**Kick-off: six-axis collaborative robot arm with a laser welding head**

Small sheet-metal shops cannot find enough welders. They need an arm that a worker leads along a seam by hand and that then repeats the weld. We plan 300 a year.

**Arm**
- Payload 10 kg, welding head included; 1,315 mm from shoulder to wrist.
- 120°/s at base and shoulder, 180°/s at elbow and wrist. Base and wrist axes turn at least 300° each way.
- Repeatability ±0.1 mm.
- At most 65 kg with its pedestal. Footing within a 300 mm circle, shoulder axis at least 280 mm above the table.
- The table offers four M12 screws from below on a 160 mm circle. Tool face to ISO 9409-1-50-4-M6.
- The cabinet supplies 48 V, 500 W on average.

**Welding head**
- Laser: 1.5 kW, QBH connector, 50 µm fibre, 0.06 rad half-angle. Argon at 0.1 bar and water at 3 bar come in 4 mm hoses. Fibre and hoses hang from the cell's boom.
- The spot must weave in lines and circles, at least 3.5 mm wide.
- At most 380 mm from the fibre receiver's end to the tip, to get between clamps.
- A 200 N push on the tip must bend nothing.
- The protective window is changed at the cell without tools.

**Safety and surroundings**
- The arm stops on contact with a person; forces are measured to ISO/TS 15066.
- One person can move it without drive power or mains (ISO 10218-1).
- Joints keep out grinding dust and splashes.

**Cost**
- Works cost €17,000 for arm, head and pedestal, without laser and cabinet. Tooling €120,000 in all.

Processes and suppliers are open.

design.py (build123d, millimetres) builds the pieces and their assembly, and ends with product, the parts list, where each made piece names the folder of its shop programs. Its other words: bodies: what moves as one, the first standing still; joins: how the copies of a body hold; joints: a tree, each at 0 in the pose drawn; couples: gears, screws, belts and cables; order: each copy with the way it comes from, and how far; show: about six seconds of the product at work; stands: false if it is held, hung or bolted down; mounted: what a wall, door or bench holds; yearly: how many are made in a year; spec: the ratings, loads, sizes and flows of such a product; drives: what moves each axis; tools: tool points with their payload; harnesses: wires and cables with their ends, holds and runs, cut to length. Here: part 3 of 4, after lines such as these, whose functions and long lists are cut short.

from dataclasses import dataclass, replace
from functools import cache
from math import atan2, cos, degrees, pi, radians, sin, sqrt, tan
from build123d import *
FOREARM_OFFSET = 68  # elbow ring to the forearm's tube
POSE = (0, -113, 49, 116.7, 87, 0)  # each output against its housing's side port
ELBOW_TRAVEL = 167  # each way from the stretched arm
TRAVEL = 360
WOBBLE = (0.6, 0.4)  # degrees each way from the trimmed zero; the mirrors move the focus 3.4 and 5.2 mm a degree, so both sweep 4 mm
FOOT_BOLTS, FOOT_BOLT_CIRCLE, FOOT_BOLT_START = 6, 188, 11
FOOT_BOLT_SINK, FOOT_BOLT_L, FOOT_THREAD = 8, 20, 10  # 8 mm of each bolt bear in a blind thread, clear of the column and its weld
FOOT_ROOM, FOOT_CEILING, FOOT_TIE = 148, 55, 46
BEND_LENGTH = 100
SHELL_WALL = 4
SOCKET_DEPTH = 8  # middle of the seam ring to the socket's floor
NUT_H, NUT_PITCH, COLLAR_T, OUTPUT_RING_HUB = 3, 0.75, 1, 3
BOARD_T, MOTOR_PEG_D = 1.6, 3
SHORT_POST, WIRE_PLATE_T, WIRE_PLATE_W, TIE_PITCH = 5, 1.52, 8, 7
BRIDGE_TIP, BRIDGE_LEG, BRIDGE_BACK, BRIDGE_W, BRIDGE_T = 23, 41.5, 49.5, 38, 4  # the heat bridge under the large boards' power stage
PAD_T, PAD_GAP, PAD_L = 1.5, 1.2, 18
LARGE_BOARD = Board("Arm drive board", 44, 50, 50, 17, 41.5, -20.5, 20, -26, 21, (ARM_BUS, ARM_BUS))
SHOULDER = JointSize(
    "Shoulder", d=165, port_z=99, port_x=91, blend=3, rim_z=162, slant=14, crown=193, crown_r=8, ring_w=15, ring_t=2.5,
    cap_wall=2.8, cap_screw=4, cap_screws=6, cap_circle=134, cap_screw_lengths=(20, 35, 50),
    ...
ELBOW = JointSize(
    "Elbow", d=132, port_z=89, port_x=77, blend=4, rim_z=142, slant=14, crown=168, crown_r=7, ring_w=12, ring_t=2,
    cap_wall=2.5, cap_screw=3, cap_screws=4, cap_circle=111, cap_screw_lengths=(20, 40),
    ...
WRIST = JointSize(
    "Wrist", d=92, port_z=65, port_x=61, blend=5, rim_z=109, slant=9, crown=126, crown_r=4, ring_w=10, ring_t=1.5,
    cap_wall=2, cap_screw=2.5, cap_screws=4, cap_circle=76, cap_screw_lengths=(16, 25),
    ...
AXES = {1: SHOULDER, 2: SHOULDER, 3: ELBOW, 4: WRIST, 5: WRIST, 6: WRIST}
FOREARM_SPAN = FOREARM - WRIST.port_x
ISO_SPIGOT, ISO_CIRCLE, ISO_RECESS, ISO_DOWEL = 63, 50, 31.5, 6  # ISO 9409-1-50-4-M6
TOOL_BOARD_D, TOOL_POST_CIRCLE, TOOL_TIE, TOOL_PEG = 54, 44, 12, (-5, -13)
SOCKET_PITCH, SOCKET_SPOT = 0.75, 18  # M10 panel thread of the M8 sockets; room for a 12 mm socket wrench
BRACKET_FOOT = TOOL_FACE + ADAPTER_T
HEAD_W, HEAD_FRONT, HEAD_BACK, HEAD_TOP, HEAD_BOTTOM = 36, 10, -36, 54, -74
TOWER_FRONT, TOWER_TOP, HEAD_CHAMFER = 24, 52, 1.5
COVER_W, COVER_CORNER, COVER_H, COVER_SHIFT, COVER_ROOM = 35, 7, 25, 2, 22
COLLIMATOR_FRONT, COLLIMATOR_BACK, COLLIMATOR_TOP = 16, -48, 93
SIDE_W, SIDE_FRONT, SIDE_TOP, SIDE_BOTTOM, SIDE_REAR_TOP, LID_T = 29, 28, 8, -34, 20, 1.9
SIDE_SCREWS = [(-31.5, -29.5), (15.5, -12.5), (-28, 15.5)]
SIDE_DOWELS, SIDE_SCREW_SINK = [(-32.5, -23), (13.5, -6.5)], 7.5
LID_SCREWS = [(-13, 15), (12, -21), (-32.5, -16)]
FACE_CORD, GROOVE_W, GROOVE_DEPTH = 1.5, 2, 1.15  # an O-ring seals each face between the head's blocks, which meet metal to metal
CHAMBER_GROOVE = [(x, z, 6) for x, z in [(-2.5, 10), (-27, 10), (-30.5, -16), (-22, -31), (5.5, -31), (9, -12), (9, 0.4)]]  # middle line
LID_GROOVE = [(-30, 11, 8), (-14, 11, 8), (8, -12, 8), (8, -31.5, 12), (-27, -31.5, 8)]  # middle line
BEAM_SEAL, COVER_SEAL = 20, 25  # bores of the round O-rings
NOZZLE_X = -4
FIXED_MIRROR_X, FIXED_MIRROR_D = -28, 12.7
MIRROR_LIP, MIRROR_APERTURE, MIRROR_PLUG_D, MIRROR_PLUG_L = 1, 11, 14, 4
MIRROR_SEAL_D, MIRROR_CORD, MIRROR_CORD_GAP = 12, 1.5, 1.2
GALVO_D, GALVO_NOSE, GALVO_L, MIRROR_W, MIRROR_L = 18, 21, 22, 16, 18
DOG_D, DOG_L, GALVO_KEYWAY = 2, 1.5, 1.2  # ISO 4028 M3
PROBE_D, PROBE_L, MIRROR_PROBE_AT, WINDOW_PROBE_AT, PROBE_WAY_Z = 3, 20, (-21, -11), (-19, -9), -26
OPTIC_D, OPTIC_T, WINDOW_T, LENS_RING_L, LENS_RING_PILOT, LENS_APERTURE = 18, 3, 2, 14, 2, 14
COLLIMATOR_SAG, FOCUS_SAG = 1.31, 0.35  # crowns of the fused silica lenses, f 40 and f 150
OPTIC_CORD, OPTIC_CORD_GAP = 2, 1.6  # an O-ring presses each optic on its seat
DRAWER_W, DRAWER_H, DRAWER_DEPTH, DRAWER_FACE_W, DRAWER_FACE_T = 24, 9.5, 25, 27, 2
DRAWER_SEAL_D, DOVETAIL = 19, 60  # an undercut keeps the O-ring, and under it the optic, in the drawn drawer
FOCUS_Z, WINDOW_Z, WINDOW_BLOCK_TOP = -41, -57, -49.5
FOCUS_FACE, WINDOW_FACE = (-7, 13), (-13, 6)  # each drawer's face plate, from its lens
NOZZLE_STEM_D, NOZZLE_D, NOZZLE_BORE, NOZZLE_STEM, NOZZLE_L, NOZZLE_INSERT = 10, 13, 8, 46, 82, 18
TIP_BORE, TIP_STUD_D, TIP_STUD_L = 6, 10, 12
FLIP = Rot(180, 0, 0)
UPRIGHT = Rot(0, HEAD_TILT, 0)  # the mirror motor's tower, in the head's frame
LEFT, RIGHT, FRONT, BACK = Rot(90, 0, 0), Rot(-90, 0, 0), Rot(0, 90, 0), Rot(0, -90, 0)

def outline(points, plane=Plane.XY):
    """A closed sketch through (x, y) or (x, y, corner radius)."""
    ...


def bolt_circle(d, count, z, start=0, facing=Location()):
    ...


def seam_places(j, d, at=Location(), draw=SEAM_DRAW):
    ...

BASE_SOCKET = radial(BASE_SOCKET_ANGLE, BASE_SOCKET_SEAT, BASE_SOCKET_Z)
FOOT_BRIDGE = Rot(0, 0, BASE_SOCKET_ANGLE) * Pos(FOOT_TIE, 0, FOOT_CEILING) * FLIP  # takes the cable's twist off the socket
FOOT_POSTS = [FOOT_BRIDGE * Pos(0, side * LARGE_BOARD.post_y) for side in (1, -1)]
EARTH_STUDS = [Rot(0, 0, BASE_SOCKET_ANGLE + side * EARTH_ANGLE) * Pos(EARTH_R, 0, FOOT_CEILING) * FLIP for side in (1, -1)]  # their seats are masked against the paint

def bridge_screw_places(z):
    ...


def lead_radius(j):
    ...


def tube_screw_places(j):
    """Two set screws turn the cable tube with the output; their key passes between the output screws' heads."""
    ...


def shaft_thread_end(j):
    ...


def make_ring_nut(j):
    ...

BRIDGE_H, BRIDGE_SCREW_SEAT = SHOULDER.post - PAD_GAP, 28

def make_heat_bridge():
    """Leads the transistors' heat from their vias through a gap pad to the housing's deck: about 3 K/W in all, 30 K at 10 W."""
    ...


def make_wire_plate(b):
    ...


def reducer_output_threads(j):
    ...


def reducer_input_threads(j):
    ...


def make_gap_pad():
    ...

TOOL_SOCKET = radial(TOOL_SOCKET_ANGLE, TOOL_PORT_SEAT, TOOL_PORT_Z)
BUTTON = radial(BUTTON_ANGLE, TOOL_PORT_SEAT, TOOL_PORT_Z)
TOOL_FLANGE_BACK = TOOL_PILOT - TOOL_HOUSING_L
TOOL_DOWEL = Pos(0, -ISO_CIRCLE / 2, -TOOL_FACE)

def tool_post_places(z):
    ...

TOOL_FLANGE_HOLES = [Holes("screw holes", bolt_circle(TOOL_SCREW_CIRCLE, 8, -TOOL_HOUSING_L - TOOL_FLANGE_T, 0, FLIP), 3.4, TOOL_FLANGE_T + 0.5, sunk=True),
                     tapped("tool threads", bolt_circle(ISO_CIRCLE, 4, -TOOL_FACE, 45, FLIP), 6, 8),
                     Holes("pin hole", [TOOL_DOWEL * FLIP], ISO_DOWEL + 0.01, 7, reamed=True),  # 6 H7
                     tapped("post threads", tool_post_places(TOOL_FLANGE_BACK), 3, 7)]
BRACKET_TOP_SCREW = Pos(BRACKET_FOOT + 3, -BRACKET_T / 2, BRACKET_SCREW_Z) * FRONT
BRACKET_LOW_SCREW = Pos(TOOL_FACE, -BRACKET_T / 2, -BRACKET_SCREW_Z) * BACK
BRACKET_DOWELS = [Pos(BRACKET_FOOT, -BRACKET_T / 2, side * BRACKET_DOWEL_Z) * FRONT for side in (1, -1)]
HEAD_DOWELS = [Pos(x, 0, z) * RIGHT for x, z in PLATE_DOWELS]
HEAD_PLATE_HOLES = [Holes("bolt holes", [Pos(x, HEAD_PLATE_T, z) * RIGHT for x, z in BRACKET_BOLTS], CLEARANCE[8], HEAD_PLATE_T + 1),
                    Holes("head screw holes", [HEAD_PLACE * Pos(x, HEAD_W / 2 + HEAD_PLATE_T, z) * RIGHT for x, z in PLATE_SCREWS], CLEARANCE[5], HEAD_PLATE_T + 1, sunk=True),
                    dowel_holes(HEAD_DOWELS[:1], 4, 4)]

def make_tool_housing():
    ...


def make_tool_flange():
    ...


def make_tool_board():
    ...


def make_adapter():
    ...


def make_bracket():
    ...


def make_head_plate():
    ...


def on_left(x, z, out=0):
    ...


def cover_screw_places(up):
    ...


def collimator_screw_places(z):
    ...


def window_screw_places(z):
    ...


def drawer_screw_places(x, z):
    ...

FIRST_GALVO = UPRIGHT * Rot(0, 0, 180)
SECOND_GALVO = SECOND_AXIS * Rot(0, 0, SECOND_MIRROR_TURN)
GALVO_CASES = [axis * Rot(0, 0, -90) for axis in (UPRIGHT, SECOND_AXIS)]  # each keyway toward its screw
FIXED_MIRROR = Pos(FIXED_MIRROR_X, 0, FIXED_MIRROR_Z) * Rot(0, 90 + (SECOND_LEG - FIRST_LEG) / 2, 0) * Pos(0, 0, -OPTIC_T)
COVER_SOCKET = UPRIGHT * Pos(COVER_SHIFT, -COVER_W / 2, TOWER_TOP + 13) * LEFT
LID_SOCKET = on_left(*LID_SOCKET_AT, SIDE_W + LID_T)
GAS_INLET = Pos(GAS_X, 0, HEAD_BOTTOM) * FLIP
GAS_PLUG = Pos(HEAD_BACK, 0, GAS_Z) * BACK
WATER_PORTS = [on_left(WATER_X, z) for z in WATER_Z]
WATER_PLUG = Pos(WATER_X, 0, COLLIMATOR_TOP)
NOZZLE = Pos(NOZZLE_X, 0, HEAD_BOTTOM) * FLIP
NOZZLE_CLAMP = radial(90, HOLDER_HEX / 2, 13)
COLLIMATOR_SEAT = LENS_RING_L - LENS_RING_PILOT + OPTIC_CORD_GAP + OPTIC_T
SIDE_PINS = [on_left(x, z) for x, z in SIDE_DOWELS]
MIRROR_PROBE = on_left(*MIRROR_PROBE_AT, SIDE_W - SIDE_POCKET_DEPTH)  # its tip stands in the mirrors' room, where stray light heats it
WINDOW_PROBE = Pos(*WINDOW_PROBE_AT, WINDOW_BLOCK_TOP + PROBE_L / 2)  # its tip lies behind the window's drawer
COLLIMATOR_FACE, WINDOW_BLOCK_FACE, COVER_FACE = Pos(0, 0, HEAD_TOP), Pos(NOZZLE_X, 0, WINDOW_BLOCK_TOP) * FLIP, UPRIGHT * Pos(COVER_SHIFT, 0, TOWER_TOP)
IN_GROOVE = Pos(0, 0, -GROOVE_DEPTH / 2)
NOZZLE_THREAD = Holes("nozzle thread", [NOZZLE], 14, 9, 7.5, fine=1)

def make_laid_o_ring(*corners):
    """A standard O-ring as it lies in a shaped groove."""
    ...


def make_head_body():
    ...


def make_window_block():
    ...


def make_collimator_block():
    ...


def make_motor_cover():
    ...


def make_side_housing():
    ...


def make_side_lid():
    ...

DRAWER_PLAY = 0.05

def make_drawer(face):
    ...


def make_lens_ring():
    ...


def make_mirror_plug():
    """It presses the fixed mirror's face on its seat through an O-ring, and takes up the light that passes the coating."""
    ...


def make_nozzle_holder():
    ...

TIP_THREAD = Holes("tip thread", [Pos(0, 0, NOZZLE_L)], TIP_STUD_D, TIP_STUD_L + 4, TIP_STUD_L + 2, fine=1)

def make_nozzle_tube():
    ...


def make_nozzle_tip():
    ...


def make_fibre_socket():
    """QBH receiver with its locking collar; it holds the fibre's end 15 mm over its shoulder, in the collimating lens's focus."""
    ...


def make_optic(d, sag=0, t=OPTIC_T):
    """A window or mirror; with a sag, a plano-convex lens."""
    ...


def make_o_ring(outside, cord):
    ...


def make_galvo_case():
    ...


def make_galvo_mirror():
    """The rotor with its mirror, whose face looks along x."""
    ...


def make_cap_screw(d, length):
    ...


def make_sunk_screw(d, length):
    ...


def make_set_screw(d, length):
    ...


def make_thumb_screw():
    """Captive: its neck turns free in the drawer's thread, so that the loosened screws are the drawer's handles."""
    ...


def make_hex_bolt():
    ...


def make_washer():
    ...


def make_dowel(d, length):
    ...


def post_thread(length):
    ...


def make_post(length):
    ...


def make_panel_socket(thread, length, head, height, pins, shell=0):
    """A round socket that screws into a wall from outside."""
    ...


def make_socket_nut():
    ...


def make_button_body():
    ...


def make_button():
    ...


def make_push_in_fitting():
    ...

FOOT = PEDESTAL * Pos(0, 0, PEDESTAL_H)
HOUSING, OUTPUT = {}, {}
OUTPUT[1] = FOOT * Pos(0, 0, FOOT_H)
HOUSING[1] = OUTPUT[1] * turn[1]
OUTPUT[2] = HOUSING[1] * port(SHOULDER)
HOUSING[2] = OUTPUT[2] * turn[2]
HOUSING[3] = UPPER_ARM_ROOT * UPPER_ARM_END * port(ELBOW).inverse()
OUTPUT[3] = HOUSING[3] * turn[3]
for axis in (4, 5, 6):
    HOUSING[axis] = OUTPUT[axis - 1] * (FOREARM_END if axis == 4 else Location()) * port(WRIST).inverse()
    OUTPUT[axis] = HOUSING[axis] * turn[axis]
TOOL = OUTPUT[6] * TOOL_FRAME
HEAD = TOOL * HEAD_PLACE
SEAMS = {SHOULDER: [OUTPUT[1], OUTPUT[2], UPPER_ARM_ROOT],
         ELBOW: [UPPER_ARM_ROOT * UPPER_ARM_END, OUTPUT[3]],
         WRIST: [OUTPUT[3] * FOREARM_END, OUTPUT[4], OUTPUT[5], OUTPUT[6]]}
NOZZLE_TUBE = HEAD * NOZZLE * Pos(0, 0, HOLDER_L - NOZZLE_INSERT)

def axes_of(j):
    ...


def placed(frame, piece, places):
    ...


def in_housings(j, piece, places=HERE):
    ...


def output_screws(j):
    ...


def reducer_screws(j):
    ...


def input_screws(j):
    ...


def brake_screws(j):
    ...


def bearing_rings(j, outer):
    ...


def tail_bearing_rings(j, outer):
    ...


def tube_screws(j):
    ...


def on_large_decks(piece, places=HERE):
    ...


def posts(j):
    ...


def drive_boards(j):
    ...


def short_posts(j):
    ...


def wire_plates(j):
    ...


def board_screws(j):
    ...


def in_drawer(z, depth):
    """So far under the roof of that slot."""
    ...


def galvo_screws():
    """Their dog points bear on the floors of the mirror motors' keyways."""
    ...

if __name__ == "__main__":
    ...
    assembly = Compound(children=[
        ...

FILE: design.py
        *in_housings(WRIST, make_ring_nut(WRIST)),  # Wrist ring nut
        *tail_bearing_rings(WRIST, outer=False),  # Wrist tail bearing inner ring
        *tail_bearing_rings(WRIST, outer=True),  # Wrist tail bearing outer ring
        *bearing_rings(WRIST, outer=False),  # Wrist bearing inner ring
        *bearing_rings(WRIST, outer=True),  # Wrist bearing outer ring
        *output_screws(WRIST),  # Wrist output screw
        *reducer_screws(WRIST),  # Wrist reducer screw
        *input_screws(WRIST),  # Wrist input screw
        *brake_screws(WRIST),  # Wrist brake screw

        *(posts(SHOULDER) + posts(ELBOW)),  # Arm board post
        *posts(WRIST),  # Wrist board post
        *(tube_screws(SHOULDER) + tube_screws(ELBOW) + tube_screws(WRIST)),  # Tube screw
        *on_large_decks(make_heat_bridge()),  # Heat bridge
        *on_large_decks(make_cap_screw(3, 35), bridge_screw_places(BRIDGE_SCREW_SEAT)),  # Bridge screw
        *on_large_decks(make_gap_pad(), [Pos(BRIDGE_TIP, 0, BRIDGE_H)]),  # Gap pad
        *drive_boards(SHOULDER),  # Arm drive board
        *drive_boards(ELBOW),  # Elbow drive board
        *drive_boards(WRIST),  # Wrist drive board
        *(wire_plates(SHOULDER) + wire_plates(ELBOW)),  # Arm wire plate
        *wire_plates(WRIST),  # Wrist wire plate
        *(short_posts(SHOULDER) + short_posts(ELBOW) + short_posts(WRIST)),  # Short post
        *(board_screws(SHOULDER) + board_screws(ELBOW) + board_screws(WRIST)),  # Board screw

        OUTPUT[6] * make_tool_housing(),  # Tool housing-1
        OUTPUT[6] * make_tool_flange(),  # Tool flange-1
        *placed(OUTPUT[6], make_sunk_screw(3, 10), TOOL_FLANGE_HOLES[0].places),  # Tool flange screw
        *placed(OUTPUT[6], make_post(SHORT_POST), tool_post_places(TOOL_FLANGE_BACK)),  # Short post
        OUTPUT[6] * Pos(0, 0, TOOL_FLANGE_BACK + SHORT_POST) * make_tool_board(),  # Tool board-1
        *placed(OUTPUT[6], make_cap_screw(3, 5), tool_post_places(TOOL_FLANGE_BACK + SHORT_POST + BOARD_T)),  # Board screw
        *placed(FOOT, make_post(SHOULDER.post), FOOT_POSTS),  # Arm board post
        FOOT * FOOT_BRIDGE * Pos(0, 0, SHOULDER.post) * make_wire_plate(LARGE_BOARD),  # Arm wire plate-4
        *placed(FOOT * Pos(0, 0, -SHOULDER.post - WIRE_PLATE_T), make_cap_screw(3, 5), FOOT_POSTS),  # Board screw
        OUTPUT[6] * TOOL_SOCKET * make_panel_socket(10, 12, 13.8, 3, 8),  # Tool socket-1
        OUTPUT[6] * BUTTON * make_button_body(),  # Guide button body-1
        OUTPUT[6] * BUTTON * make_button(),  # Guide button-1
        OUTPUT[6] * TOOL_DOWEL * Pos(0, 0, -7) * make_dowel(ISO_DOWEL, 12),  # Tool dowel-1
        OUTPUT[6] * make_adapter(),  # Adapter-1
        *placed(OUTPUT[6], make_cap_screw(6, 10), bolt_circle(ISO_CIRCLE, 4, 6.5 - BRACKET_FOOT, 45, FLIP)),  # Adapter screw
        *placed(TOOL, make_dowel(3, 8), [p * Pos(0, 0, -4.5) for p in BRACKET_DOWELS]),  # Bracket dowel
        TOOL * make_bracket(),  # Bracket-1
        *placed(TOOL, make_dowel(4, 10), [p * Pos(0, 0, -7) for p in HEAD_DOWELS]),  # Plate dowel
        TOOL * BRACKET_TOP_SCREW * make_cap_screw(5, 12),  # Bracket top screw-1
        TOOL * BRACKET_LOW_SCREW * make_sunk_screw(5, 20),  # Bracket low screw-1
        TOOL * make_head_plate(),  # Head plate-1
        *placed(TOOL, make_washer(), HEAD_PLATE_HOLES[0].places),  # Plate washer
        *placed(TOOL * Pos(0, 1.6, 0), make_hex_bolt(), HEAD_PLATE_HOLES[0].places),  # Plate bolt
        *placed(TOOL, make_sunk_screw(5, 16), HEAD_PLATE_HOLES[1].places),  # Plate screw

        HEAD * make_head_body(),  # Head body-1
        HEAD * make_window_block(),  # Window block-1
        *placed(HEAD, make_cap_screw(2.5, 30), window_screw_places(HEAD_BOTTOM)),  # Window block screw
        HEAD * make_collimator_block(),  # Collimator block-1
        *placed(HEAD, make_cap_screw(3, 40), collimator_screw_places(COLLIMATOR_TOP - 6)),  # Head screw
        HEAD * Pos(0, 0, COLLIMATOR_TOP) * make_fibre_socket(),  # Fibre socket-1
        HEAD * UPRIGHT * make_motor_cover(),  # Motor cover-1
        *placed(HEAD, make_cap_screw(2.5, 25), cover_screw_places(TOWER_TOP + COVER_H - 5)),  # Cover screw
        HEAD * make_side_housing(),  # Side housing-1
        HEAD * on_left(0, 0, SIDE_W) * make_side_lid(),  # Side lid-1
        *placed(HEAD, make_dowel(3, 8), [p * Pos(0, 0, -4.5) for p in SIDE_PINS]),  # Side dowel
        *placed(HEAD, make_cap_screw(3, 30), [on_left(x, z, SIDE_W - SIDE_SCREW_SINK) for x, z in SIDE_SCREWS]),  # Side housing screw
        *placed(HEAD, make_cap_screw(3, 8), [on_left(x, z, SIDE_W + LID_T) for x, z in LID_SCREWS]),  # Lid screw
        *placed(HEAD, make_dowel(PROBE_D, PROBE_L), [MIRROR_PROBE * FLIP, WINDOW_PROBE * FLIP]),  # Temperature probe
        *placed(HEAD, make_galvo_case(), GALVO_CASES),  # Galvanometer
        *placed(HEAD, make_galvo_mirror(), [FIRST_GALVO, SECOND_GALVO]),  # Swinging mirror
        HEAD * COVER_SOCKET * make_panel_socket(10, 7, 13.8, 3, 6),  # Mirror socket-1
        HEAD * LID_SOCKET * make_panel_socket(10, 7, 13.8, 3, 12),  # Side socket-1
        HEAD * LID_SOCKET * Pos(0, 0, -LID_T) * make_socket_nut(),  # Socket nut-1
        HEAD * FIXED_MIRROR * make_optic(FIXED_MIRROR_D),  # Fixed mirror-1
        HEAD * FIXED_MIRROR * Pos(0, 0, -MIRROR_CORD_GAP / 2) * make_o_ring(MIRROR_SEAL_D, MIRROR_CORD),  # Mirror seal-1
        HEAD * FIXED_MIRROR * Pos(0, 0, -MIRROR_CORD_GAP) * FLIP * make_mirror_plug(),  # Mirror plug-1
        HEAD * Pos(0, 0, FOCUS_Z) * make_drawer(FOCUS_FACE),  # Focus drawer-1
        HEAD * Pos(0, 0, WINDOW_Z) * make_drawer(WINDOW_FACE),  # Window drawer-1
        *placed(HEAD, make_thumb_screw(), drawer_screw_places(HEAD_FRONT + DRAWER_FACE_T, WINDOW_Z)),  # Drawer screw
        HEAD * Pos(0, 0, HEAD_TOP + COLLIMATOR_SEAT) * FLIP * make_optic(OPTIC_D, COLLIMATOR_SAG),  # Collimating lens-1
        in_drawer(FOCUS_Z, OPTIC_CORD_GAP + OPTIC_T) * make_optic(OPTIC_D, FOCUS_SAG),  # Focus lens-1
        in_drawer(WINDOW_Z, OPTIC_CORD_GAP + WINDOW_T) * make_optic(OPTIC_D, t=WINDOW_T),  # Window-1
        HEAD * Pos(0, 0, HEAD_TOP - LENS_RING_PILOT) * make_lens_ring(),  # Lens ring-1
        HEAD * Pos(0, 0, HEAD_TOP + COLLIMATOR_SEAT - OPTIC_T - OPTIC_CORD_GAP / 2) * make_o_ring(OPTIC_D, OPTIC_CORD),  # Optic seal-1
        *[in_drawer(z, OPTIC_CORD_GAP / 2) * make_o_ring(DRAWER_SEAL_D, OPTIC_CORD) for z in (FOCUS_Z, WINDOW_Z)],  # Drawer seal
        HEAD * on_left(0, 0) * IN_GROOVE * make_laid_o_ring(*CHAMBER_GROOVE),  # Chamber seal-1

        HEAD * on_left(0, 0, SIDE_W) * IN_GROOVE * make_laid_o_ring(*LID_GROOVE),  # Lid seal-1
        HEAD * COVER_FACE * IN_GROOVE * make_o_ring(COVER_SEAL + 2 * FACE_CORD, FACE_CORD),  # Cover seal-1
        *[HEAD * face * IN_GROOVE * make_o_ring(BEAM_SEAL + 2 * FACE_CORD, FACE_CORD) for face in (COLLIMATOR_FACE, WINDOW_BLOCK_FACE)],  # Block seal
        *galvo_screws(),  # Galvanometer screw
        HEAD * on_left(NOZZLE_X, FOCUS_Z, 6 - (HEAD_W - DRAWER_W) / 2 - DRAWER_PLAY) * make_set_screw(3, 6),  # Clamp screw-1
        *placed(HEAD, make_push_in_fitting(), [GAS_INLET, *WATER_PORTS]),  # Push-in fitting
        HEAD * GAS_PLUG * make_set_screw(4, 4),  # Gas plug-1
        HEAD * WATER_PLUG * make_set_screw(5, 5),  # Water plug-1
        HEAD * NOZZLE * make_nozzle_holder(),  # Nozzle holder-1
        HEAD * NOZZLE * NOZZLE_CLAMP * make_set_screw(4, 6),  # Nozzle screw-1
        NOZZLE_TUBE * make_nozzle_tube(),  # Nozzle tube-1
        NOZZLE_TUBE * Pos(0, 0, NOZZLE_L) * make_nozzle_tip(),  # Nozzle tip-1
    ])


# ---------------------------------------------------------------- the product

WHITE, ORANGE, BRIGHT, PLATED = "#f2f2f0 paint", "#e03c00 plastic", "aluminium", "zinc steel"
LINKS = ["base", "shoulder", "upper arm", "forearm", "wrist 1", "wrist 2", "tool"]
ROW_NAMES = {2: ("short", "long"), 3: ("short", "middle", "long")}


def point(frame, x=0, y=0, z=0):
    return [round(v, 3) for v in (frame * Pos(x, y, z)).position]


def way(frame, x=0, y=0, z=1):
    return [round(v, 7) for v in ((frame * Pos(x, y, z)).position - frame.position).normalized()]


def names(piece, count=1, group=0):
    """That group of so many copies."""
    return [f"{piece}-{group * count + k + 1}" for k in range(count)]


def parts(axis, piece, count=1):
    j = AXES[axis]
    return names(f"{j.name} {piece}", count, axes_of(j).index(axis))


def part(axis, piece):
    return parts(axis, piece)[0]


def board_parts(axis, piece, count=1):
    return names(f"{'Arm' if axis < 4 else 'Wrist'} {piece}", count, (axis - 1) % 3)


def drive_board(axis):
    j = AXES[axis]
    return f"{j.board.name}-{axes_of(j).index(axis) + 1}"


def cap_screw_names(axis):
    return [name for row in ROW_NAMES[AXES[axis].cap_screws // 2] for name in parts(axis, f"{row} cap screw", 2)]


def threads(holes):
    return [{"male": False, "d": holes.d, "pitch": holes.pitch, "from": point(p), "to": point(p, z=-holes.thread)} for p in holes.places]


def thread(male, d, pitch, top, bottom):
    return {"male": male, "d": d, "pitch": pitch, "from": [0, 0, top], "to": [0, 0, bottom]}


def made(name, material, finish, **more):
    return {name: {"folder": name.lower().replace(" ", "_"), "material": material, "finish": finish, **more}}


def unit(name, sold_as, material, finish, grams, **more):
    return {name: {"bought": sold_as, "material": material, "finish": finish, "grams": grams, **more}}


def standard(table, **more):
    return {name: {"bought": size, **more} for name, size in table.items()}


def laid_seal(name, corners):
    """The O-ring that is next under its groove's length."""
    bore = int(outline(corners).wire().length / pi - FACE_CORD)
    return unit(name, f"O-ring {bore} x {FACE_CORD}, FKM, 60 Shore A, laid in a shaped groove", "rubber FKM", "black rubber", 0.4)


def post_unit(name, length):
    return unit(name, f"brass board spacer M3, {length} long, with a 6 mm stud", "brass", "brass", round(0.22 * length + 0.1, 1),
                threads=[thread(True, 3, 0.5, 0, -6), thread(False, 3, 0.5, length, length - post_thread(length))])


def joint_pieces(j):
    r, m, n = j.reducer, j.motor, j.name
    reducer = f"strain wave reducer, high-torque hollow unit {r.size}, {r.ratio} to 1, {r.torque} N m, peak {j.peak} N m, bore {r.bore}, crossed roller output"
    motor = f"frameless torque motor {m.d} x {m.stack}, bore {m.bore}, {m.torque} N m, 48 V, wound for {m.rpm} rpm"
    brake = f"slim spring-applied brake {j.brake.torque} N m, 48 V, 8 W, {j.brake.d} x {j.brake.height}, splined hub"
    encoder = f"dual magnetic ring encoder, bores {j.journal} and {j.tail_bearing[1]}, absolute 19 bit, multi-turn with a battery-free Wiegand counter, 3.3 V"
    bearing = "thin section bearing 30 x 42 x 7, radial, 2.9 kN" if j == SHOULDER else f"BEARING {j.bearing[0]}"
    tail_bearing = "thin section bearing {1} x {2} x {3}, radial, type {0}".format(*j.tail_bearing)
    key = "parallel key DIN 6885 A {0} x {0} x {1}".format(*j.brake.key)
    seam, output, flange, through, shaft = j.screw_lengths
    return {
        **made(f"{n} housing", "aluminium A356", WHITE),
        **made(f"{n} cap", "PC-ABS", ORANGE),
        **made(f"{n} gasket", "silicone", ORANGE),
        **made(f"{n} seam ring", "silicone", ORANGE),
        **made(f"{n} slide ring", "PTFE", "#f2f2f0 plastic"),
        **made(f"{n} output flange", "aluminium 7075-T6", BRIGHT),
        **made(f"{n} cable tube", "aluminium 6061-T6", BRIGHT),
        **made(f"{n} motor shaft", "aluminium 7075-T6", BRIGHT, threads=[thread(True, j.journal, NUT_PITCH, j.shaft_end, shaft_thread_end(j))]),
        **made(f"{n} ring nut", "stainless steel 303", "stainless steel", threads=[thread(False, j.journal, NUT_PITCH, j.shaft_end, j.nut_z)]),
        **unit(f"{n} reducer case", reducer, "alloy steel", "grey steel", r.grams[0]),
        **unit(f"{n} reducer output", reducer, "bearing steel", "bright steel", r.grams[1], threads=threads(reducer_output_threads(j))),
        **unit(f"{n} wave generator", reducer, "alloy steel", "bright steel", r.grams[2], threads=threads(reducer_input_threads(j))),
        **unit(f"{n} stator", motor, "laminated silicon steel", "steel", m.grams[0]),
        **unit(f"{n} windings", motor, "copper, potted", "copper", m.grams[1]),
        **unit(f"{n} rotor", motor, "steel ring with neodymium magnets", "nickel", m.grams[2]),
        **unit(f"{n} brake body", brake, "mild steel S235", "zinc steel", j.brake.grams[0]),
        **unit(f"{n} brake disc", brake, "steel disc with linings", "black linings", j.brake.grams[1]),
        **unit(f"{n} brake hub", brake, "steel C45", "blackened steel", j.brake.grams[2]),
        **unit(f"{n} shaft key", key, "steel C45", "bright steel", round(j.brake.key[0] ** 2 * j.brake.key[1] * 0.0075, 1)),
        **unit(f"{n} encoder reader", encoder, "aluminium case with a circuit board", "black paint", round(j.brake.d / 3)),
        **unit(f"{n} motor encoder ring", encoder, "steel with a ferrite track", "blackened steel", round(1.2 * j.journal)),
        **unit(f"{n} output encoder ring", encoder, "steel with a ferrite track", "blackened steel", round(j.journal / 3)),
        **unit(f"{n} bearing inner ring", bearing, "bearing steel", "ground steel", round(j.bearing[1] * j.bearing[3] / 20)),
        **unit(f"{n} bearing outer ring", bearing, "bearing steel", "ground steel", round(j.bearing[2] * j.bearing[3] / 22)),
        **unit(f"{n} tail bearing inner ring", tail_bearing, "bearing steel", "ground steel", round(j.tail_bearing[1] / 8, 1)),
        **unit(f"{n} tail bearing outer ring", tail_bearing, "bearing steel", "ground steel", round(j.tail_bearing[2] / 8, 1)),
        **standard({f"{n} seam screw": f"ISO10642 M{j.screw}x{seam}", f"{n} seam dowel": f"ISO2338 {j.screw}x8",
                    f"{n} output screw": f"ISO4762 M{j.screw}x{output} 12.9", f"{n} reducer screw": f"ISO4762 M{j.screw}x{flange} 12.9",
                    f"{n} input screw": f"ISO4762 M{r.input_screw}x{shaft}", f"{n} brake screw": f"ISO4762 M3x{through}"}),
        **standard({f"{n} {row} cap screw": f"ISO4762 M{j.cap_screw}x{length}" for row, length in zip(ROW_NAMES[j.cap_screws // 2], j.cap_screw_lengths)}, finish=PLATED)}


GALVO = "galvanometer motor 18 x 22 with keyway and 16 x 18 mirror, 5 degrees each way, 15 V, 0.004 N m"
PUSH_BUTTON = "short panel push button M12 x 1, momentary, flush, 2 A"
MIRROR_SOCKET = "circular connector M8, 6 pins, panel, front mount, sealed, 30 V, 1.5 A"
PIECES = {
    **made("Floor plate", "mild steel S235", WHITE), **made("Column", "mild steel S235", WHITE), **made("Top plate", "mild steel S235", WHITE),
    **made("Foot", "aluminium A356", WHITE), **made("Upper arm", "aluminium A356", WHITE), **made("Forearm", "aluminium A356", WHITE),
    **joint_pieces(SHOULDER), **joint_pieces(ELBOW), **joint_pieces(WRIST),
    **made("Arm drive board", "FR4", "green"), **made("Elbow drive board", "FR4", "green"), **made("Wrist drive board", "FR4", "green"), **made("Tool board", "FR4", "green"),
    **made("Arm wire plate", "aluminium 5052-H32", BRIGHT), **made("Wrist wire plate", "aluminium 5052-H32", BRIGHT),
    **made("Heat bridge", "aluminium 6061-T6", BRIGHT),
    **unit("Gap pad", f"thermal gap pad {BRIDGE_W} x {PAD_L} x {PAD_T}, 3 W/mK, self-adhesive", "silicone", "grey rubber", 3),
    **post_unit("Arm board post", SHOULDER.post), **post_unit("Wrist board post", WRIST.post), **post_unit("Short post", SHORT_POST),
    **made("Tool housing", "aluminium 6061-T6", WHITE), **made("Tool flange", "aluminium 7075-T6", BRIGHT),
    **made("Adapter", "stainless steel 304", "stainless steel"),
    **made("Bracket", "aluminium 6061-T6", BRIGHT), **made("Head plate", "aluminium 6061-T6", BRIGHT),
    **made("Head body", "aluminium 6061-T6", BRIGHT), **made("Window block", "aluminium 6061-T6", BRIGHT, threads=threads(NOZZLE_THREAD)),
    **made("Collimator block", "aluminium 6061-T6", BRIGHT), **made("Motor cover", "aluminium 6061-T6", BRIGHT),
    **made("Side housing", "aluminium 6061-T6", BRIGHT), **made("Side lid", "aluminium 5052-H32", BRIGHT),
    **made("Focus drawer", "aluminium 6061-T6", BRIGHT), **made("Window drawer", "aluminium 6061-T6", BRIGHT),
    **made("Lens ring", "aluminium 6061-T6", BRIGHT),
    **made("Mirror plug", "copper", "copper", threads=[thread(True, MIRROR_PLUG_D, 1, MIRROR_PLUG_L, 0)]),
    **made("Nozzle holder", "stainless steel 303", "stainless steel", threads=[thread(True, 14, 1, -2, -6)]),
    **made("Nozzle tube", "alloy steel 42CrMo4", "nickel", threads=threads(TIP_THREAD)),
    **made("Nozzle tip", "copper", "chrome", threads=[thread(True, TIP_STUD_D, 1, -2, -TIP_STUD_L)]),
    **unit("Base socket", "circular hybrid connector M23, 4 power pins, 4 signal pins and earth, panel, front mount, 250 V, 20 A", "brass, nickel plated", "nickel", 55, threads=[thread(True, 20, 1.5, 0, -12)]),
    **unit("Tool socket", "circular connector M8, 8 pins, panel, front mount, 30 V, 1.5 A", "brass, nickel plated", "nickel", 6, threads=[thread(True, 10, SOCKET_PITCH, 0, -12)]),
    **unit("Mirror socket", MIRROR_SOCKET, "brass, nickel plated", "nickel", 5, threads=[thread(True, 10, SOCKET_PITCH, 0, -7)]),
    **unit("Side socket", "circular connector M8, 12 pins, panel, front mount, sealed, 30 V, 1 A", "brass, nickel plated", "nickel", 5, threads=[thread(True, 10, SOCKET_PITCH, 0, -7)]),
    **unit("Temperature probe", f"NTC thermistor probe 10k, {PROBE_D} x {PROBE_L}, with leads", "stainless steel 304", "stainless steel", 1),
    **unit("Galvanometer screw", "dog point set screw ISO 4028 M3 x 6", "alloy steel", "blackened steel", 0.2, threads=[thread(True, 3, 0.5, 0, DOG_L - 6)]),
    **unit("Drawer screw", "captive knurled thumb screw M3 x 10", "stainless steel 303", "stainless steel", 2, threads=[thread(True, 3, 0.5, -6, -10)]),
    **unit("Socket nut", "panel nut M10 x 0.75", "brass, nickel plated", "nickel", 1, threads=[thread(False, 10, SOCKET_PITCH, 0, -2.5)]),
    **unit("Guide button body", PUSH_BUTTON, "stainless steel 304", "stainless steel", 5, threads=[thread(True, 12, 1, 0, -14)]),
    **unit("Guide button", PUSH_BUTTON, "stainless steel 304", "stainless steel", 1),
    **unit("Fibre socket", "QBH fibre receiver, 2 kW, M22 x 1", "stainless steel 304", "chrome", 220, threads=[thread(True, 22, 1, 0, -8)]),
    **unit("Galvanometer", GALVO, "steel", "blackened steel", 30), **unit("Swinging mirror", GALVO, "steel, coated silicon", "chrome", 2),
    **unit("Fixed mirror", "laser mirror 12.7 x 3, coated for 1070 nm", "glass", "chrome", 1),
    **unit("Collimating lens", "fused silica lens 18 mm, plano-convex, f 40 mm", "glass", "clear", 2),
    **unit("Focus lens", "fused silica lens 18 mm, plano-convex, f 150 mm", "glass", "clear", 2),
    **unit("Window", "fused silica protective window 18 x 2", "glass", "clear", 2),
    **unit("Push-in fitting", "miniature push-in fitting M5, 4 mm tube, straight, 10 bar", "brass", "nickel", 4, threads=[thread(True, 5, 0.8, 0, -4)]),
    **standard({"Foot dowel": "ISO2338 8x16", "Foot bolt": f"ISO4762 M8x{FOOT_BOLT_L}", "Board screw": "ISO4762 M3x5", "Tool flange screw": "ISO10642 M3x10",
                "Tool dowel": "ISO2338 6x12", "Adapter screw": "ISO4762 M6x10", "Bracket top screw": "ISO4762 M5x12", "Bracket low screw": "ISO10642 M5x20",
                "Plate washer": "ISO7089 M8", "Plate bolt": "ISO4017 M8x20", "Plate screw": "ISO10642 M5x16", "Head screw": "ISO4762 M3x40",
                "Cover screw": "ISO4762 M2.5x25", "Window block screw": "ISO4762 M2.5x30", "Clamp screw": "ISO4026 M3x6", "Gas plug": "ISO4026 M4x4",
                "Nozzle screw": "ISO4026 M4x6", "Tube screw": "ISO4026 M2.5x4", "Bridge screw": "ISO4762 M3x35", "Earth screw": "ISO4762 M4x6",
                "Side housing screw": "ISO4762 M3x30", "Lid screw": "ISO4762 M3x8", "Side dowel": "ISO2338 3x8", "Bracket dowel": "ISO2338 3x8", "Plate dowel": "ISO2338 4x10"}, finish=PLATED),
    **standard({"Water plug": "ISO4026 M5x5 A4"}, finish="stainless steel"),
    **laid_seal("Chamber seal", CHAMBER_GROOVE), **laid_seal("Lid seal", LID_GROOVE),
    **standard({"Cover seal": f"ORING {COVER_SEAL}x{FACE_CORD}", "Block seal": f"ORING {BEAM_SEAL}x{FACE_CORD}"}),
    **standard({"Optic seal": "ORING 14x2", "Drawer seal": "ORING 15x2", "Mirror seal": "ORING 9x1.5"})}  # soft FKM with a PTFE coat: a drawer slides with about 20 N

# Each seam: size, number, the link that it belongs to, the piece with the socket, the piece with the spigot, and what is put there.
SEAM_TABLE = [
    (SHOULDER, 0, "base", "Foot-1", part(1, "output flange"), "@joint 1"),
    (SHOULDER, 1, "shoulder", part(1, "housing"), part(2, "output flange"), "@joint 2"),
    (SHOULDER, 2, "upper arm", part(2, "housing"), "Upper arm-1", "@upper arm"),
    (ELBOW, 0, "upper arm", part(3, "housing"), "Upper arm-1", "@joint 3"),
    (ELBOW, 1, "forearm", "Forearm-1", part(3, "output flange"), "Forearm-1"),
    (WRIST, 0, "forearm", part(4, "housing"), "Forearm-1", "@joint 4"),
    (WRIST, 1, "wrist 1", part(5, "housing"), part(4, "output flange"), "@joint 5"),
    (WRIST, 2, "wrist 2", part(6, "housing"), part(5, "output flange"), "@joint 6"),
    (WRIST, 3, "tool", "Tool housing-1", part(6, "output flange"), "@tool housing")]


def put(copies, frame=None, sign=1, travel=40):
    """A step of assembly: the copies come in along the frame's z."""
    step = {"put": [copies] if isinstance(copies, str) else copies}
    return step if frame is None else {**step, "from": way(frame, z=sign), "travel": travel}


bodies = {link: [] for link in LINKS}
joins = [["Column-1", "Floor plate-1", "weld"], ["Top plate-1", "Column-1", "weld"],  # MAG fillets
         *[[pin, "Top plate-1", "press"] for pin in names("Foot dowel", 2)], ["Tool dowel-1", "Adapter-1", "press"],
         *[[pin, seat, "press"] for piece, seat in (("Bracket dowel", "Adapter-1"), ("Plate dowel", "Bracket-1"), ("Side dowel", "Head body-1")) for pin in names(piece, 2)],
         ["Temperature probe-1", "Side housing-1", "glue"], ["Temperature probe-2", "Head body-1", "glue"],
         ["Water plug-1", "Collimator block-1", "glue"], ["Gas plug-1", "Window block-1", "glue"]]  # anaerobic thread sealant
# All other threads but those of the caps, the window drawer and the nozzle have thread locker, which the joins leave out
joints, couples, drives, order = [], [], [], []

# Rated torque: what the motor gives without end through its reducer at 65 % (335, 156, 32 N m), or the reducer's largest average torque (281, 140, 51) if that is less.
# The head is part of the 10 kg. Stretched out level, J2 then carries 303 N m, and 322 with 10 kg besides the head: 20 and 21 A in its 22 A motor.
# The reducer's average counts over the turns of a work cycle, and the controller watches it.
# The brakes hold 540, 250 and 80 N m. A braked stop puts 830, 385 and 123 N m at most on the output screws, whose friction holds 1,000, 500 and 150.
# The joints have no stops: the encoders count the turns without power, and the controller keeps the arm off itself, its pedestal and the floor.
ZERO = {1: 0, 2: -180, 3: 180, 4: 90, 5: 90, 6: 0}  # the controller's zero: the arm stretched out
for axis, j in AXES.items():
    frame, one, rotor = HOUSING[axis], lambda piece: part(axis, piece), f"J{axis} rotor"
    housing_moves = axis < 3
    case_link, output_link = (LINKS[axis], LINKS[axis - 1]) if housing_moves else (LINKS[axis - 1], LINKS[axis])
    board, plate = drive_board(axis), board_parts(axis, "wire plate")[0]
    flange_screws, set_screws = parts(axis, "output screw", j.reducer.output_screws), names("Tube screw", 2, axis - 1)
    cooling = [names("Heat bridge", 1, axis - 1), names("Bridge screw", 2, axis - 1), names("Gap pad", 1, axis - 1)] * (j != WRIST)
    long_posts, top_posts, top_screws = board_parts(axis, "board post", 4), names("Short post", 2, axis - 1), names("Board screw", 4, axis - 1)
    bodies[case_link] += [*map(one, ["housing", "cap", "gasket", "reducer case", "stator", "windings", "brake body", "encoder reader", "tail bearing outer ring", "bearing outer ring"]),
                          *parts(axis, "reducer screw", 12), *parts(axis, "brake screw", 3), *cap_screw_names(axis), board, plate, *long_posts, *top_posts, *top_screws, *sum(cooling, [])]
    bodies[output_link] += [*map(one, ["output flange", "cable tube", "reducer output", "output encoder ring", "tail bearing inner ring"]), *flange_screws, *set_screws]
    bodies[rotor] = [*map(one, ["motor shaft", "wave generator", "rotor", "shaft key", "brake hub", "brake disc", "motor encoder ring", "ring nut", "bearing inner ring"]), *parts(axis, "input screw", 6)]
    # Cable tube, output ring, tail bearing and reader are one cartridge. With it drawn and the ring nut off, brake, flange and reducer come out by their screws.
    joins += [[one(a), one(b), "glue"] for a, b in [
        ("stator", "housing"), ("rotor", "motor shaft"), ("bearing outer ring", "housing"),
        ("output encoder ring", "cable tube"), ("tail bearing inner ring", "cable tube"), ("tail bearing outer ring", "encoder reader")]]
    joins += [[f"Gap pad-{axis}", f"Heat bridge-{axis}", "glue"]] * bool(cooling)
    middle, travel = ZERO[axis] - POSE[axis - 1], ELBOW_TRAVEL if axis == 3 else TRAVEL
    joints += [{"name": f"J{axis}", "type": "hinge", "on": LINKS[axis - 1], "moves": LINKS[axis], "at": point(frame), "axis": way(frame), "range": [round(middle - travel, 1), round(middle + travel, 1)]},
               {"name": rotor, "type": "hinge", "on": case_link, "moves": rotor, "at": point(frame, z=j.wall_z), "axis": way(frame)}]
    couples.append({"follows": rotor, "drive": f"J{axis}", "ratio": j.reducer.ratio * (1 if housing_moves else -1), "between": [one("wave generator"), one("reducer output")], "unit": True})
    drives.append({"joint": f"J{axis}", "by": [one("stator"), one("rotor")], "rated": j.rated, "peak": j.peak, "speed": j.speed, "brake": True})
    order += [
        {"group": f"gear {axis}", "steps": [
            put([one("reducer case"), one("reducer output"), one("wave generator")]), put(one("motor shaft"), frame), put(parts(axis, "input screw", 6), frame, 1, 80),
            put(one("rotor"), frame, 1, 80)]},
        {"group": f"reader {axis}", "steps": [
            put(one("cable tube")), put(one("output encoder ring"), frame), put([one("tail bearing inner ring"), one("tail bearing outer ring")], frame), put(one("encoder reader"), frame)]},
        {"group": f"joint {axis}", "steps": [
            put(one("housing")), put([one("stator"), one("windings")], frame, -1, 110), put(f"@gear {axis}", frame, -1, 140), put(parts(axis, "reducer screw", 12), frame, -1),
            put([one("bearing inner ring"), one("bearing outer ring")], frame, 1, 90),
            {"put": [one("shaft key")], "path": [point(Rot(*frame.orientation), x=j.brake.key[0]), point(Rot(*frame.orientation), z=90)]},
            put([one("brake body"), one("brake disc"), one("brake hub")], frame, 1, 90), put(one("motor encoder ring"), frame, 1, 70), put(one("ring nut"), frame, 1, 70),
            put(one("output flange"), frame, -1), put(flange_screws, frame, -1), put(f"@reader {axis}", frame, 1, 200), put(parts(axis, "brake screw", 3), frame, 1, 90),
            *[put(screw, OUTPUT[axis] * place, 1, 10) for screw, place in zip(set_screws, tube_screw_places(j))],
            *[put(copies, frame, 1, 90) for copies in cooling], put(long_posts, frame, 1, 90),
            put(board, frame, 1, 60), put(top_posts, frame, 1, 60), put(plate, frame, 1, 60), put(top_screws, frame, 1, 60)]}]

order += [
    {"group": "foot", "steps": [put("Foot-1"), put("Base socket-1", FOOT * BASE_SOCKET), put(names("Earth screw", 2), FOOT, -1, 60), put(names("Arm board post", 14)[-2:], FOOT, -1, 70),
                                put("Arm wire plate-4", FOOT, -1, 60), put(names("Board screw", 29)[-2:], FOOT, -1, 60)]},
    put("Floor plate-1"), put("Column-1", FOOT), put("Top plate-1", FOOT), put(names("Foot dowel", 2), FOOT), put("@foot", FOOT),
    put(names("Foot bolt", FOOT_BOLTS), FOOT, 1, 100),
    {"group": "upper arm", "steps": [put("Upper arm-1")]},
    {"group": "tool housing", "steps": [put("Tool housing-1"), put("Tool socket-1", OUTPUT[6] * TOOL_SOCKET), put(["Guide button body-1", "Guide button-1"], OUTPUT[6] * BUTTON)]}]
groups = {f"@{step['group']}": step["steps"] for step in order if "group" in step}
for j, k, link, socket_piece, spigot_piece, comes in SEAM_TABLE:
    seam, screws = SEAMS[j][k], names(f"{j.name} seam screw", j.seam_screws, k)
    ring, slide, dowel = (f"{j.name} {piece}-{k + 1}" for piece in ("seam ring", "slide ring", "seam dowel"))
    spigot_comes = j == SHOULDER
    bodies[link] += [ring, slide, dowel, *screws]
    joins += [[ring, socket_piece, "press"], [dowel, spigot_piece, "press"]]  # the ring is held by its own stretch
    (groups[comes] if spigot_comes else order).extend([put(dowel, seam, -1), put(slide, seam, -1)])
    order += [put(comes, seam, 1 if spigot_comes else -1), *[put(screw, place, 1, 20) for screw, place in zip(screws, seam_places(j, j.ring_seat, seam))],
              {"put": [ring], "in_place": "opened"}]  # stretched over the housing into its groove

tool_posts, tool_board_screws = names("Short post", 3, 4), names("Board screw", 3, 8)
order += [
    {"group": "tool flange", "steps": [put("Tool flange-1"), put(tool_posts, OUTPUT[6]), put("Tool board-1", OUTPUT[6]), put(tool_board_screws, OUTPUT[6])]},
    put("@tool flange", OUTPUT[6], -1), put(names("Tool flange screw", 8), OUTPUT[6], -1),
    *[put(copies, HOUSING[axis], 1, 60) for axis in AXES for copies in (part(axis, "gasket"), part(axis, "cap"), cap_screw_names(axis))],
    {"group": "collimator", "steps": [
        put("Collimator block-1"), put("Collimating lens-1", HEAD, -1), put("Optic seal-1", HEAD, -1), put("Lens ring-1", HEAD, -1), put("Water plug-1", HEAD), put(["Push-in fitting-2", "Push-in fitting-3"], HEAD * LEFT)]},
    {"group": "focus drawer", "steps": [put("Focus drawer-1"), put("Focus lens-1", HEAD), put("Drawer seal-1", HEAD)]},
    {"group": "window drawer", "steps": [put("Window drawer-1"), put("Window-1", HEAD), put("Drawer seal-2", HEAD)]},
    {"group": "motor cover", "steps": [put("Motor cover-1"), put("Mirror socket-1", HEAD * LEFT)]},
    {"group": "side lid", "steps": [put("Side lid-1"), put("Side socket-1", HEAD * LEFT), put("Socket nut-1", HEAD * RIGHT)]},
    {"group": "head", "steps": [
        put("Head body-1"), *[put(copy, HEAD * FIXED_MIRROR, -1) for copy in ("Fixed mirror-1", "Mirror seal-1", "Mirror plug-1")],
        put(["Galvanometer-1", "Swinging mirror-1"], HEAD * UPRIGHT, 1, 70), put("Galvanometer screw-1", HEAD * LEFT), put("Temperature probe-2", HEAD, -1),
        put(names("Side dowel", 2), HEAD * LEFT), put("Chamber seal-1", HEAD * LEFT), put("Side housing-1", HEAD * LEFT),
        put(names("Side housing screw", 3), HEAD * LEFT, 1, 50), put("Temperature probe-1", HEAD * LEFT),
        put(["Galvanometer-2", "Swinging mirror-2"], HEAD * LEFT, 1, 70), put("Galvanometer screw-2", HEAD, -1),
        put("Lid seal-1", HEAD * LEFT), put("@side lid", HEAD * LEFT), put(names("Lid screw", 3), HEAD * LEFT),
        put("Cover seal-1", HEAD * UPRIGHT), put("@motor cover", HEAD * UPRIGHT), put(names("Cover screw", 2), HEAD * UPRIGHT),
        put("Block seal-1", HEAD), put("@collimator", HEAD), put(names("Head screw", 4), HEAD, 1, 50), put("Fibre socket-1", HEAD),
        put("Block seal-2", HEAD, -1), put("Window block-1", HEAD, -1), put(names("Window block screw", 4), HEAD, -1),
        put("@focus drawer", HEAD * FRONT), put("Clamp screw-1", HEAD * LEFT), put("@window drawer", HEAD * FRONT), put(names("Drawer screw", 2), HEAD * FRONT),
        put("Gas plug-1", HEAD * BACK), put("Push-in fitting-1", HEAD, -1), put("Nozzle holder-1", HEAD, -1), put("Nozzle tube-1", HEAD, -1),
        put("Nozzle screw-1", HEAD * NOZZLE * NOZZLE_CLAMP), put("Nozzle tip-1", HEAD, -1), put("Head plate-1", HEAD * RIGHT), put(names("Plate screw", 2), HEAD * RIGHT)]},
    {"group": "bracket", "steps": [
        put("Adapter-1"), put("Tool dowel-1", OUTPUT[6]), put(names("Bracket dowel", 2), OUTPUT[6], -1), put("Bracket-1", OUTPUT[6], -1),
        put("Bracket top screw-1", OUTPUT[6], -1), put("Bracket low screw-1", OUTPUT[6]), put(names("Plate dowel", 2), TOOL * RIGHT)]},
    put("@bracket", OUTPUT[6], -1), put(names("Adapter screw", 4), OUTPUT[6], -1),
    put("@head", TOOL * RIGHT, 1, 60), put(names("Plate washer", 2), TOOL * RIGHT), put(names("Plate bolt", 2), TOOL * RIGHT)]

bodies["upper arm"].append("Upper arm-1")
bodies["forearm"].append("Forearm-1")
bodies["tool"] += tool_posts + tool_board_screws + [name for piece, count in {
    "Tool housing": 1, "Tool flange": 1, "Tool flange screw": 8, "Tool board": 1, "Tool socket": 1, "Guide button body": 1, "Tool dowel": 1, "Adapter": 1,
    "Adapter screw": 4, "Bracket": 1, "Bracket top screw": 1, "Bracket low screw": 1, "Head plate": 1, "Plate washer": 2, "Plate bolt": 2, "Plate screw": 2,
    "Head body": 1, "Window block": 1, "Window block screw": 4, "Collimator block": 1, "Head screw": 4, "Fibre socket": 1, "Motor cover": 1, "Cover screw": 2, "Side housing": 1, "Side lid": 1,
    "Galvanometer": 2, "Mirror socket": 1, "Side socket": 1, "Socket nut": 1, "Fixed mirror": 1, "Focus drawer": 1, "Window drawer": 1, "Drawer screw": 2, "Collimating lens": 1,
    "Focus lens": 1, "Window": 1, "Lens ring": 1, "Optic seal": 1, "Drawer seal": 2, "Clamp screw": 1, "Push-in fitting": 3, "Gas plug": 1, "Water plug": 1, "Nozzle holder": 1,
    "Bracket dowel": 2, "Plate dowel": 2, "Side dowel": 2, "Side housing screw": 3, "Lid screw": 3, "Temperature probe": 2, "Galvanometer screw": 2,
    "Chamber seal": 1, "Lid seal": 1, "Cover seal": 1, "Block seal": 2,
    "Mirror seal": 1, "Mirror plug": 1, "Nozzle screw": 1, "Nozzle tube": 1, "Nozzle tip": 1}.items() for name in names(piece, count)]
bodies["button"] = ["Guide button-1"]
joints.append({"name": "hand guiding", "type": "slide", "on": "tool", "moves": "button", "at": point(OUTPUT[6] * BUTTON), "axis": way(OUTPUT[6] * BUTTON, z=-1), "range": [0, 1.5]})
for k, name, galvo, swing in zip((1, 2), ("wobble across", "wobble along"), (FIRST_GALVO, SECOND_GALVO), WOBBLE):
    bodies[f"mirror {k}"] = [f"Swinging mirror-{k}"]
    joints.append({"name": name, "type": "hinge", "on": "tool", "moves": f"mirror {k}", "at": point(HEAD * galvo, z=GALVO_NOSE), "axis": way(HEAD * galvo), "range": [-swing, swing]})
    drives.append({"joint": name, "by": [f"Galvanometer-{k}", f"Swinging mirror-{k}"], "rated": 0.004, "peak": 0.012, "speed": 2000})

# Wiring. The controller, its stop button, contactors and rescue battery, the laser source and the mirrors' amplifiers stand in a cabinet of their own.
# +48V, 16 A: from the cabinet's contactor and 16 A slow fuse through the base socket, then from drive to drive (J1 and J2 of each board) to the tool board.
#     Each pole has two wires and two contacts: AWG18 and 9 A up to the elbow; behind the elbow board's 12 A slow fuse 6 A, with AWG20 to J4 and AWG22 beyond.
#     A wrist takes 0.6 A while it holds its load, and with its losses 3.5 A for the seconds of a turn at rated torque and top speed. Its drive draws no more
#     than that, and so gives peak torque up to 55 degrees a second. Three wrists and the tool take 10.9 A at most.
#     The arm takes 10 A on average. Shoulder and elbow at rated torque and top speed take 19 and 14 A, for the 1.5 s that a lift can last; the controller allows 42 A for 2 s.
#     The braking resistor's chopper (53 V) lies on the arm's side of fuse and contactor.
# SAFE, 48 V, 1.1 A: from the cabinet's safety relay and 2 A fuse, on a wire of its own. Behind a 0.5 A fuse on each drive it feeds the brake, and it alone the gate drivers (+12V, 15 mA).
#     The stop button opens both rails. The motors cannot feed SAFE, so that their torque goes and all six brakes close, whatever the drives' controllers do.
# RESCUE, 48 V, 1.1 A: from the cabinet's battery, 2 A fuse and key switch, which also holds both other rails open. On a wire of its own, and behind a 0.5 A fuse
#     and diodes on each drive, it feeds brakes and controllers, but no bridge or gate driver: one person moves the arm without drive power or mains (ISO 10218-1).
#     While the hand-guiding button or the pendant's enabling switch is held, a joint that is pushed opens its brake, and closes it above 10 degrees a second.
#     If a controller is dead, SW1 under that joint's cap opens the brake for as long as it is pressed; it does nothing unless RESCUE is live.
# PE: from the base socket to one earth screw of the foot, and from the other with the bus to each board, whose posts bond its housing. The cabinet ties GND to it.
# +3V3, 0.15 A: made from +48V or RESCUE on each board, for its controller, CAN, current amplifiers and encoder.
# Each motor: three phases from J3 of its board, with 30, 18 or 11 A for a second at peak torque. A thermistor watches the bridge, and a model of the current the winding.
# Each brake: 48 V, 0.17 A, switched at J4. Each dual encoder: SPI at J5.
# +24V, 0.6 A: made on the tool board behind its 1 A fuse, and led through a resettable one to the tool socket (J2). The hand-guiding button is read at J3.
# Each mirror motor: coil and position sensor, 15 V, from the cabinet through its own socket on the head.
# The two temperature probes: through the side socket to the laser's interlock. Fibre, hoses and the head's cables hang from the cell's boom.
# The bus is of loose fine-stranded wires in a braid, so that each takes a joint's twist by itself.
# CAN runs among them as a bare 120 ohm twisted pair with a lay of 20 mm, which a full turn of a joint changes by a seventh at most.
# Along the axis it has 218 mm for a turn of J1 and 142 mm for one of a wrist: 82 and 85 % of the twist that its thickest wires bear.
BUS_PINS = {1: "+48V", 2: "GND", 3: "PE", 4: "SAFE", 5: "CANH", 6: "+48V", 7: "GND", 9: "RESCUE", 10: "CANL"}
BUS = {1: (18, 16), 2: (18, 16), 3: (18, 16), 4: (20, 10.9), 5: (22, 7.4), 6: (22, 3.9), 7: (22, 0.4)}  # gauge of the supply and earth wires, amps
BUNDLE = {18: 5.9, 20: 5.1, 22: 4.7}
BASE_PINS = {1: 0, 2: 45, 7: 90, 6: 135, 4: 180, 5: 225, 10: 270, 9: 315}  # the base socket's contacts, in degrees round its earth pin
BUS_LENGTHS = {1: (40, 312, 63), 2: (21, 308, 63), 3: (21, 730, 21), 4: (71, 878, 18), 5: (50, 220, 18), 6: (50, 220, 18), 7: (50, 162, 38)}
LEAD_LENGTHS = {SHOULDER: (70, 55, 65), ELBOW: (70, 63, 68), WRIST: (53, 50, 50)}  # motor, brake, encoder
TOOL_LEADS, MIRROR_LEADS, PROBE_LEADS, EARTH_LEADS = (48, 48), (66, 54), (62, 95), (85, 80)
TOOL_PINS = ["AI0", "AI1", "DI0", "DI1", "+24V_FUSED", "DO0", "DO1", "GND"]
ENCODER_PINS = ["+3V3", "GND", "SCK", "MISO", "CS_MOTOR", "CS_OUTPUT"]
GALVO_PINS = ["COIL+", "COIL-", "SENSE_A", "SENSE_B", "AGC", "COMMON"]
COLOURS = ["white", "brown", "green", "yellow", "grey", "pink", "blue", "red"]


def led(frame, *points):
    return [point(frame, *p) for p in points]


def socket_on(axis, ref, **more):
    return {"board": drive_board(axis), "ref": ref, **more}


def terminal(copy, by, frame, at, out, row, pitch):
    return {"on": copy, "by": by, "at": point(frame, *at), "out": way(frame, *out), "row": way(frame, *row), "pitch": pitch}


def bus_branch(axis, through, bundle):
    """One joint's share of a bus cable: its plug, the way to its tie, the tie, and the way on through the hollow shaft or the side port."""
    j, frame = AXES[axis], HOUSING[axis]
    b, z = j.board, j.wire_plate_z + WIRE_PLATE_T + bundle / 2 + 0.1
    # No plug passes a cable tube: its contacts are threaded, then clicked into their housing.
    fitting = {"fitted_in_place": True} if through == "shaft" else {}
    plug = socket_on(axis, "J1" if through == "shaft" else "J2", out=way(frame, 1, 0, 0), keyed="each cable is tied in front of its own socket, and both have one pin order", **fitting)
    tie = {"tie": board_parts(axis, "wire plate")[0], "at": point(frame, b.post_x, 0 if through == "shaft" else -b.bus_y, z), "along": way(frame, 1, 0, 0)}
    if through == "shaft":
        loop = led(frame, (b.post_x, b.bus_y, z + 0.5), (b.post_x + b.bus_y / 2 + 4, b.bus_y / 2, z))
        return plug, loop, tie, led(frame, (0, 0, j.board_z - 2), (0, 0, j.seat), (0, 0, -SOCKET_DEPTH))
    gap = sqrt((j.barrel_d / 4 + j.d / 4 - SHELL_WALL / 2) ** 2 - b.bus_y ** 2)
    return plug, [], tie, led(frame, (min(gap, b.half_x + 7), -b.bus_y, j.board_z - 4), (gap + 3, -b.bus_y / 3, j.deck + 2))


def bus_cable(k):
    gauge, amps = BUS[k]
    bundle = BUNDLE[gauge]
    ends, holds, run, lengths = {}, {}, ["in"], iter(BUS_LENGTHS[k])
    source = {pin: pin for pin in BUS_PINS}
    if k == 1:
        cups, source = FOOT * BASE_SOCKET * Pos(0, 0, -12), {pin: cup for cup, pin in enumerate([*BASE_PINS, 3], 1)}
        ends["in"] = {"on": "Base socket-1", "by": "solder", "at": point(cups), "out": way(cups, z=-1),
                      "pins": {str(cup): point(cups * Rot(0, 0, BASE_PINS.get(pin, 0)), x=4.6 * (pin in BASE_PINS)) for pin, cup in source.items()}}
        holds["first tie"] = {"tie": "Arm wire plate-4", "at": point(FOOT * FOOT_BRIDGE, z=SHOULDER.post + WIRE_PLATE_T + bundle / 2), "along": way(FOOT * FOOT_BRIDGE, 1, 0, 0)}
        run += [next(lengths), *led(FOOT * FOOT_BRIDGE, (13, 0, 30)), "first tie", next(lengths), *led(FOOT * FOOT_BRIDGE, (-28, 0, 43), (-45, 0, 26), (-FOOT_TIE, 0, 5))]
    else:
        ends["in"], loop, holds["first tie"], onward = bus_branch(k - 1, "port" if k < 4 else "shaft", bundle)
        run += [next(lengths), *loop, "first tie", next(lengths), *onward]
    if k == 4:
        run += led(OUTPUT[3], (25, 0, -50), (BEND_LENGTH, 0, -FOREARM_OFFSET), (FOREARM_SPAN - 20, 0, -FOREARM_OFFSET))
    if k == 7:
        board = OUTPUT[6] * Pos(0, 0, TOOL_FLANGE_BACK + SHORT_POST + BOARD_T)
        ends["out"] = {"board": "Tool board-1", "ref": "J1", "out": way(board, 1, 0, 0)}
        holds["last tie"] = {"tie": "Tool board-1", "at": point(board, TOOL_TIE, 0, bundle / 2 + 0.1), "along": way(board, 1, 0, 0)}
        # It is plugged and tied to the tool board on the bench. As the flange goes on, its bare contacts go up J6's tube, to be housed and tied under the open cap.
        ends["in"]["after"] = holds["first tie"]["after"] = "@tool flange"
        run += ["last tie", next(lengths), *led(board, (TOOL_TIE + 10, TOOL_PEG[1] / 2, 4), (TOOL_TIE, TOOL_PEG[1], 4))]
    else:
        ends["out"], loop, holds["last tie"], onward = bus_branch(k, "shaft" if k < 3 else "port", bundle)
        run += [*onward[::-1], "last tie", next(lengths), *loop[::-1]]
    sizes = {"+48V": (gauge, "red", amps / 2), "GND": (gauge, "black", amps / 2), "PE": (gauge, "green-yellow", 0), "SAFE": (24, "orange", 1.1), "RESCUE": (24, "violet", 1.1)}
    wire = lambda net, start, end: ["+48V_FUSED>+48V" if (k, net) == (4, "+48V") else net, start, end, "AWG{} flex PTFE {}".format(*sizes[net]), sizes[net][2]]
    runs = [{"via": [*run, "out"], "cover": "braid"}]
    wires = [wire(net, f"in.{source[pin]}", f"out.{pin}") for pin, net in BUS_PINS.items() if net in sizes and (k, net) != (1, "PE")]
    pair = {"kind": "2xAWG26 flex PTFE twisted pair, torsion-rated, no jacket", "d": 1.75, "from": "in", "to": "out",
            "cores": [[BUS_PINS[pin], str(source[pin]), str(pin), colour, 0.05] for pin, colour in ((5, "white"), (10, "blue"))]}
    if k == 1:
        ends["out"]["after"] = holds["last tie"]["after"] = "@joint 1"
        for end, screw, stud in zip(("earth in", "earth out"), names("Earth screw", 2), EARTH_STUDS):
            ends[end] = {"on": screw, "by": "ring M4", "at": point(FOOT * stud), "out": way(FOOT * stud, -1, 0, 0), "row": way(FOOT * stud)}
        runs += [["in", EARTH_LEADS[0], "earth in"], ["earth out", EARTH_LEADS[1], "first tie"]]
        wires += [wire("PE", f"in.{source[3]}", "earth in.1"), wire("PE", "earth out.1", "out.3")]
    return {"name": f"Bus {k}", "after": {1: "Arm wire plate-4", 7: "Tool board-1"}.get(k, f"@joint {k}"),
            "ends": ends, "holds": holds, "runs": runs, "wires": wires, "cables": [pair]}


def lead(name, after, source, plug, length, points, nets, wire, amps, colours=COLOURS):
    return {"name": name, "after": after, "ends": {"unit": source, "plug": plug}, "runs": [{"via": ["unit", length, *points, "plug"], "cover": "twisted"}],
            "wires": [[net, f"unit.{pin}", f"plug.{pin}", f"{wire} {colour}", amps] for pin, (net, colour) in enumerate(zip(nets, colours), 1)]}

def joint_leads(axis):
    j, frame, after = AXES[axis], HOUSING[axis], board_parts(axis, "wire plate")[0]
    b, m, (motor, brake, encoder) = j.board, j.motor, LEAD_LENGTHS[j]
    winding = terminal(part(axis, "windings"), "lead", frame, (-lead_radius(j) - 1.5, 0, j.stack_end + m.winding), (-0.6, 0, 1), (0, 1, 0), round(m.d / 29, 1))
    coil = terminal(part(axis, "brake body"), "lead", frame, (0, j.brake.d / 2, j.encoder_z - 3), (0, 1, 0), (1, 0, 0), 1.2)
    reader = terminal(part(axis, "encoder reader"), "lead", frame, (0, -j.reader_d / 2, j.encoder_z + 7), (0, -1, 0), (1, 0, 0), 0.9)
    rating = {"amps": 23, "fitted_in_place": True} if j != WRIST else {}
    return [lead(f"Motor {axis}", after, winding, socket_on(axis, "J3", **rating), motor, led(frame, (-1.22 * b.half_x, 0, j.board_z - 8)), "UVW", m.wire, m.amps, ["blue", "yellow", "brown"]),
            lead(f"Brake {axis}", after, coil, socket_on(axis, "J4"), brake, led(frame, (0, b.half_y + 3, j.board_z), (0, b.half_y + 3, j.board_z + 10)),
                 ["COIL", "BRAKE"], "AWG28 PTFE", 0.17, ["red", "black"]),
            lead(f"Encoder {axis}", after, reader, socket_on(axis, "J5"), encoder, led(frame, (0, -b.half_y - 3, j.board_z), (0, -b.half_y - 3, j.board_z + 10)),
                 ENCODER_PINS, "AWG30 PTFE", 0.05)]
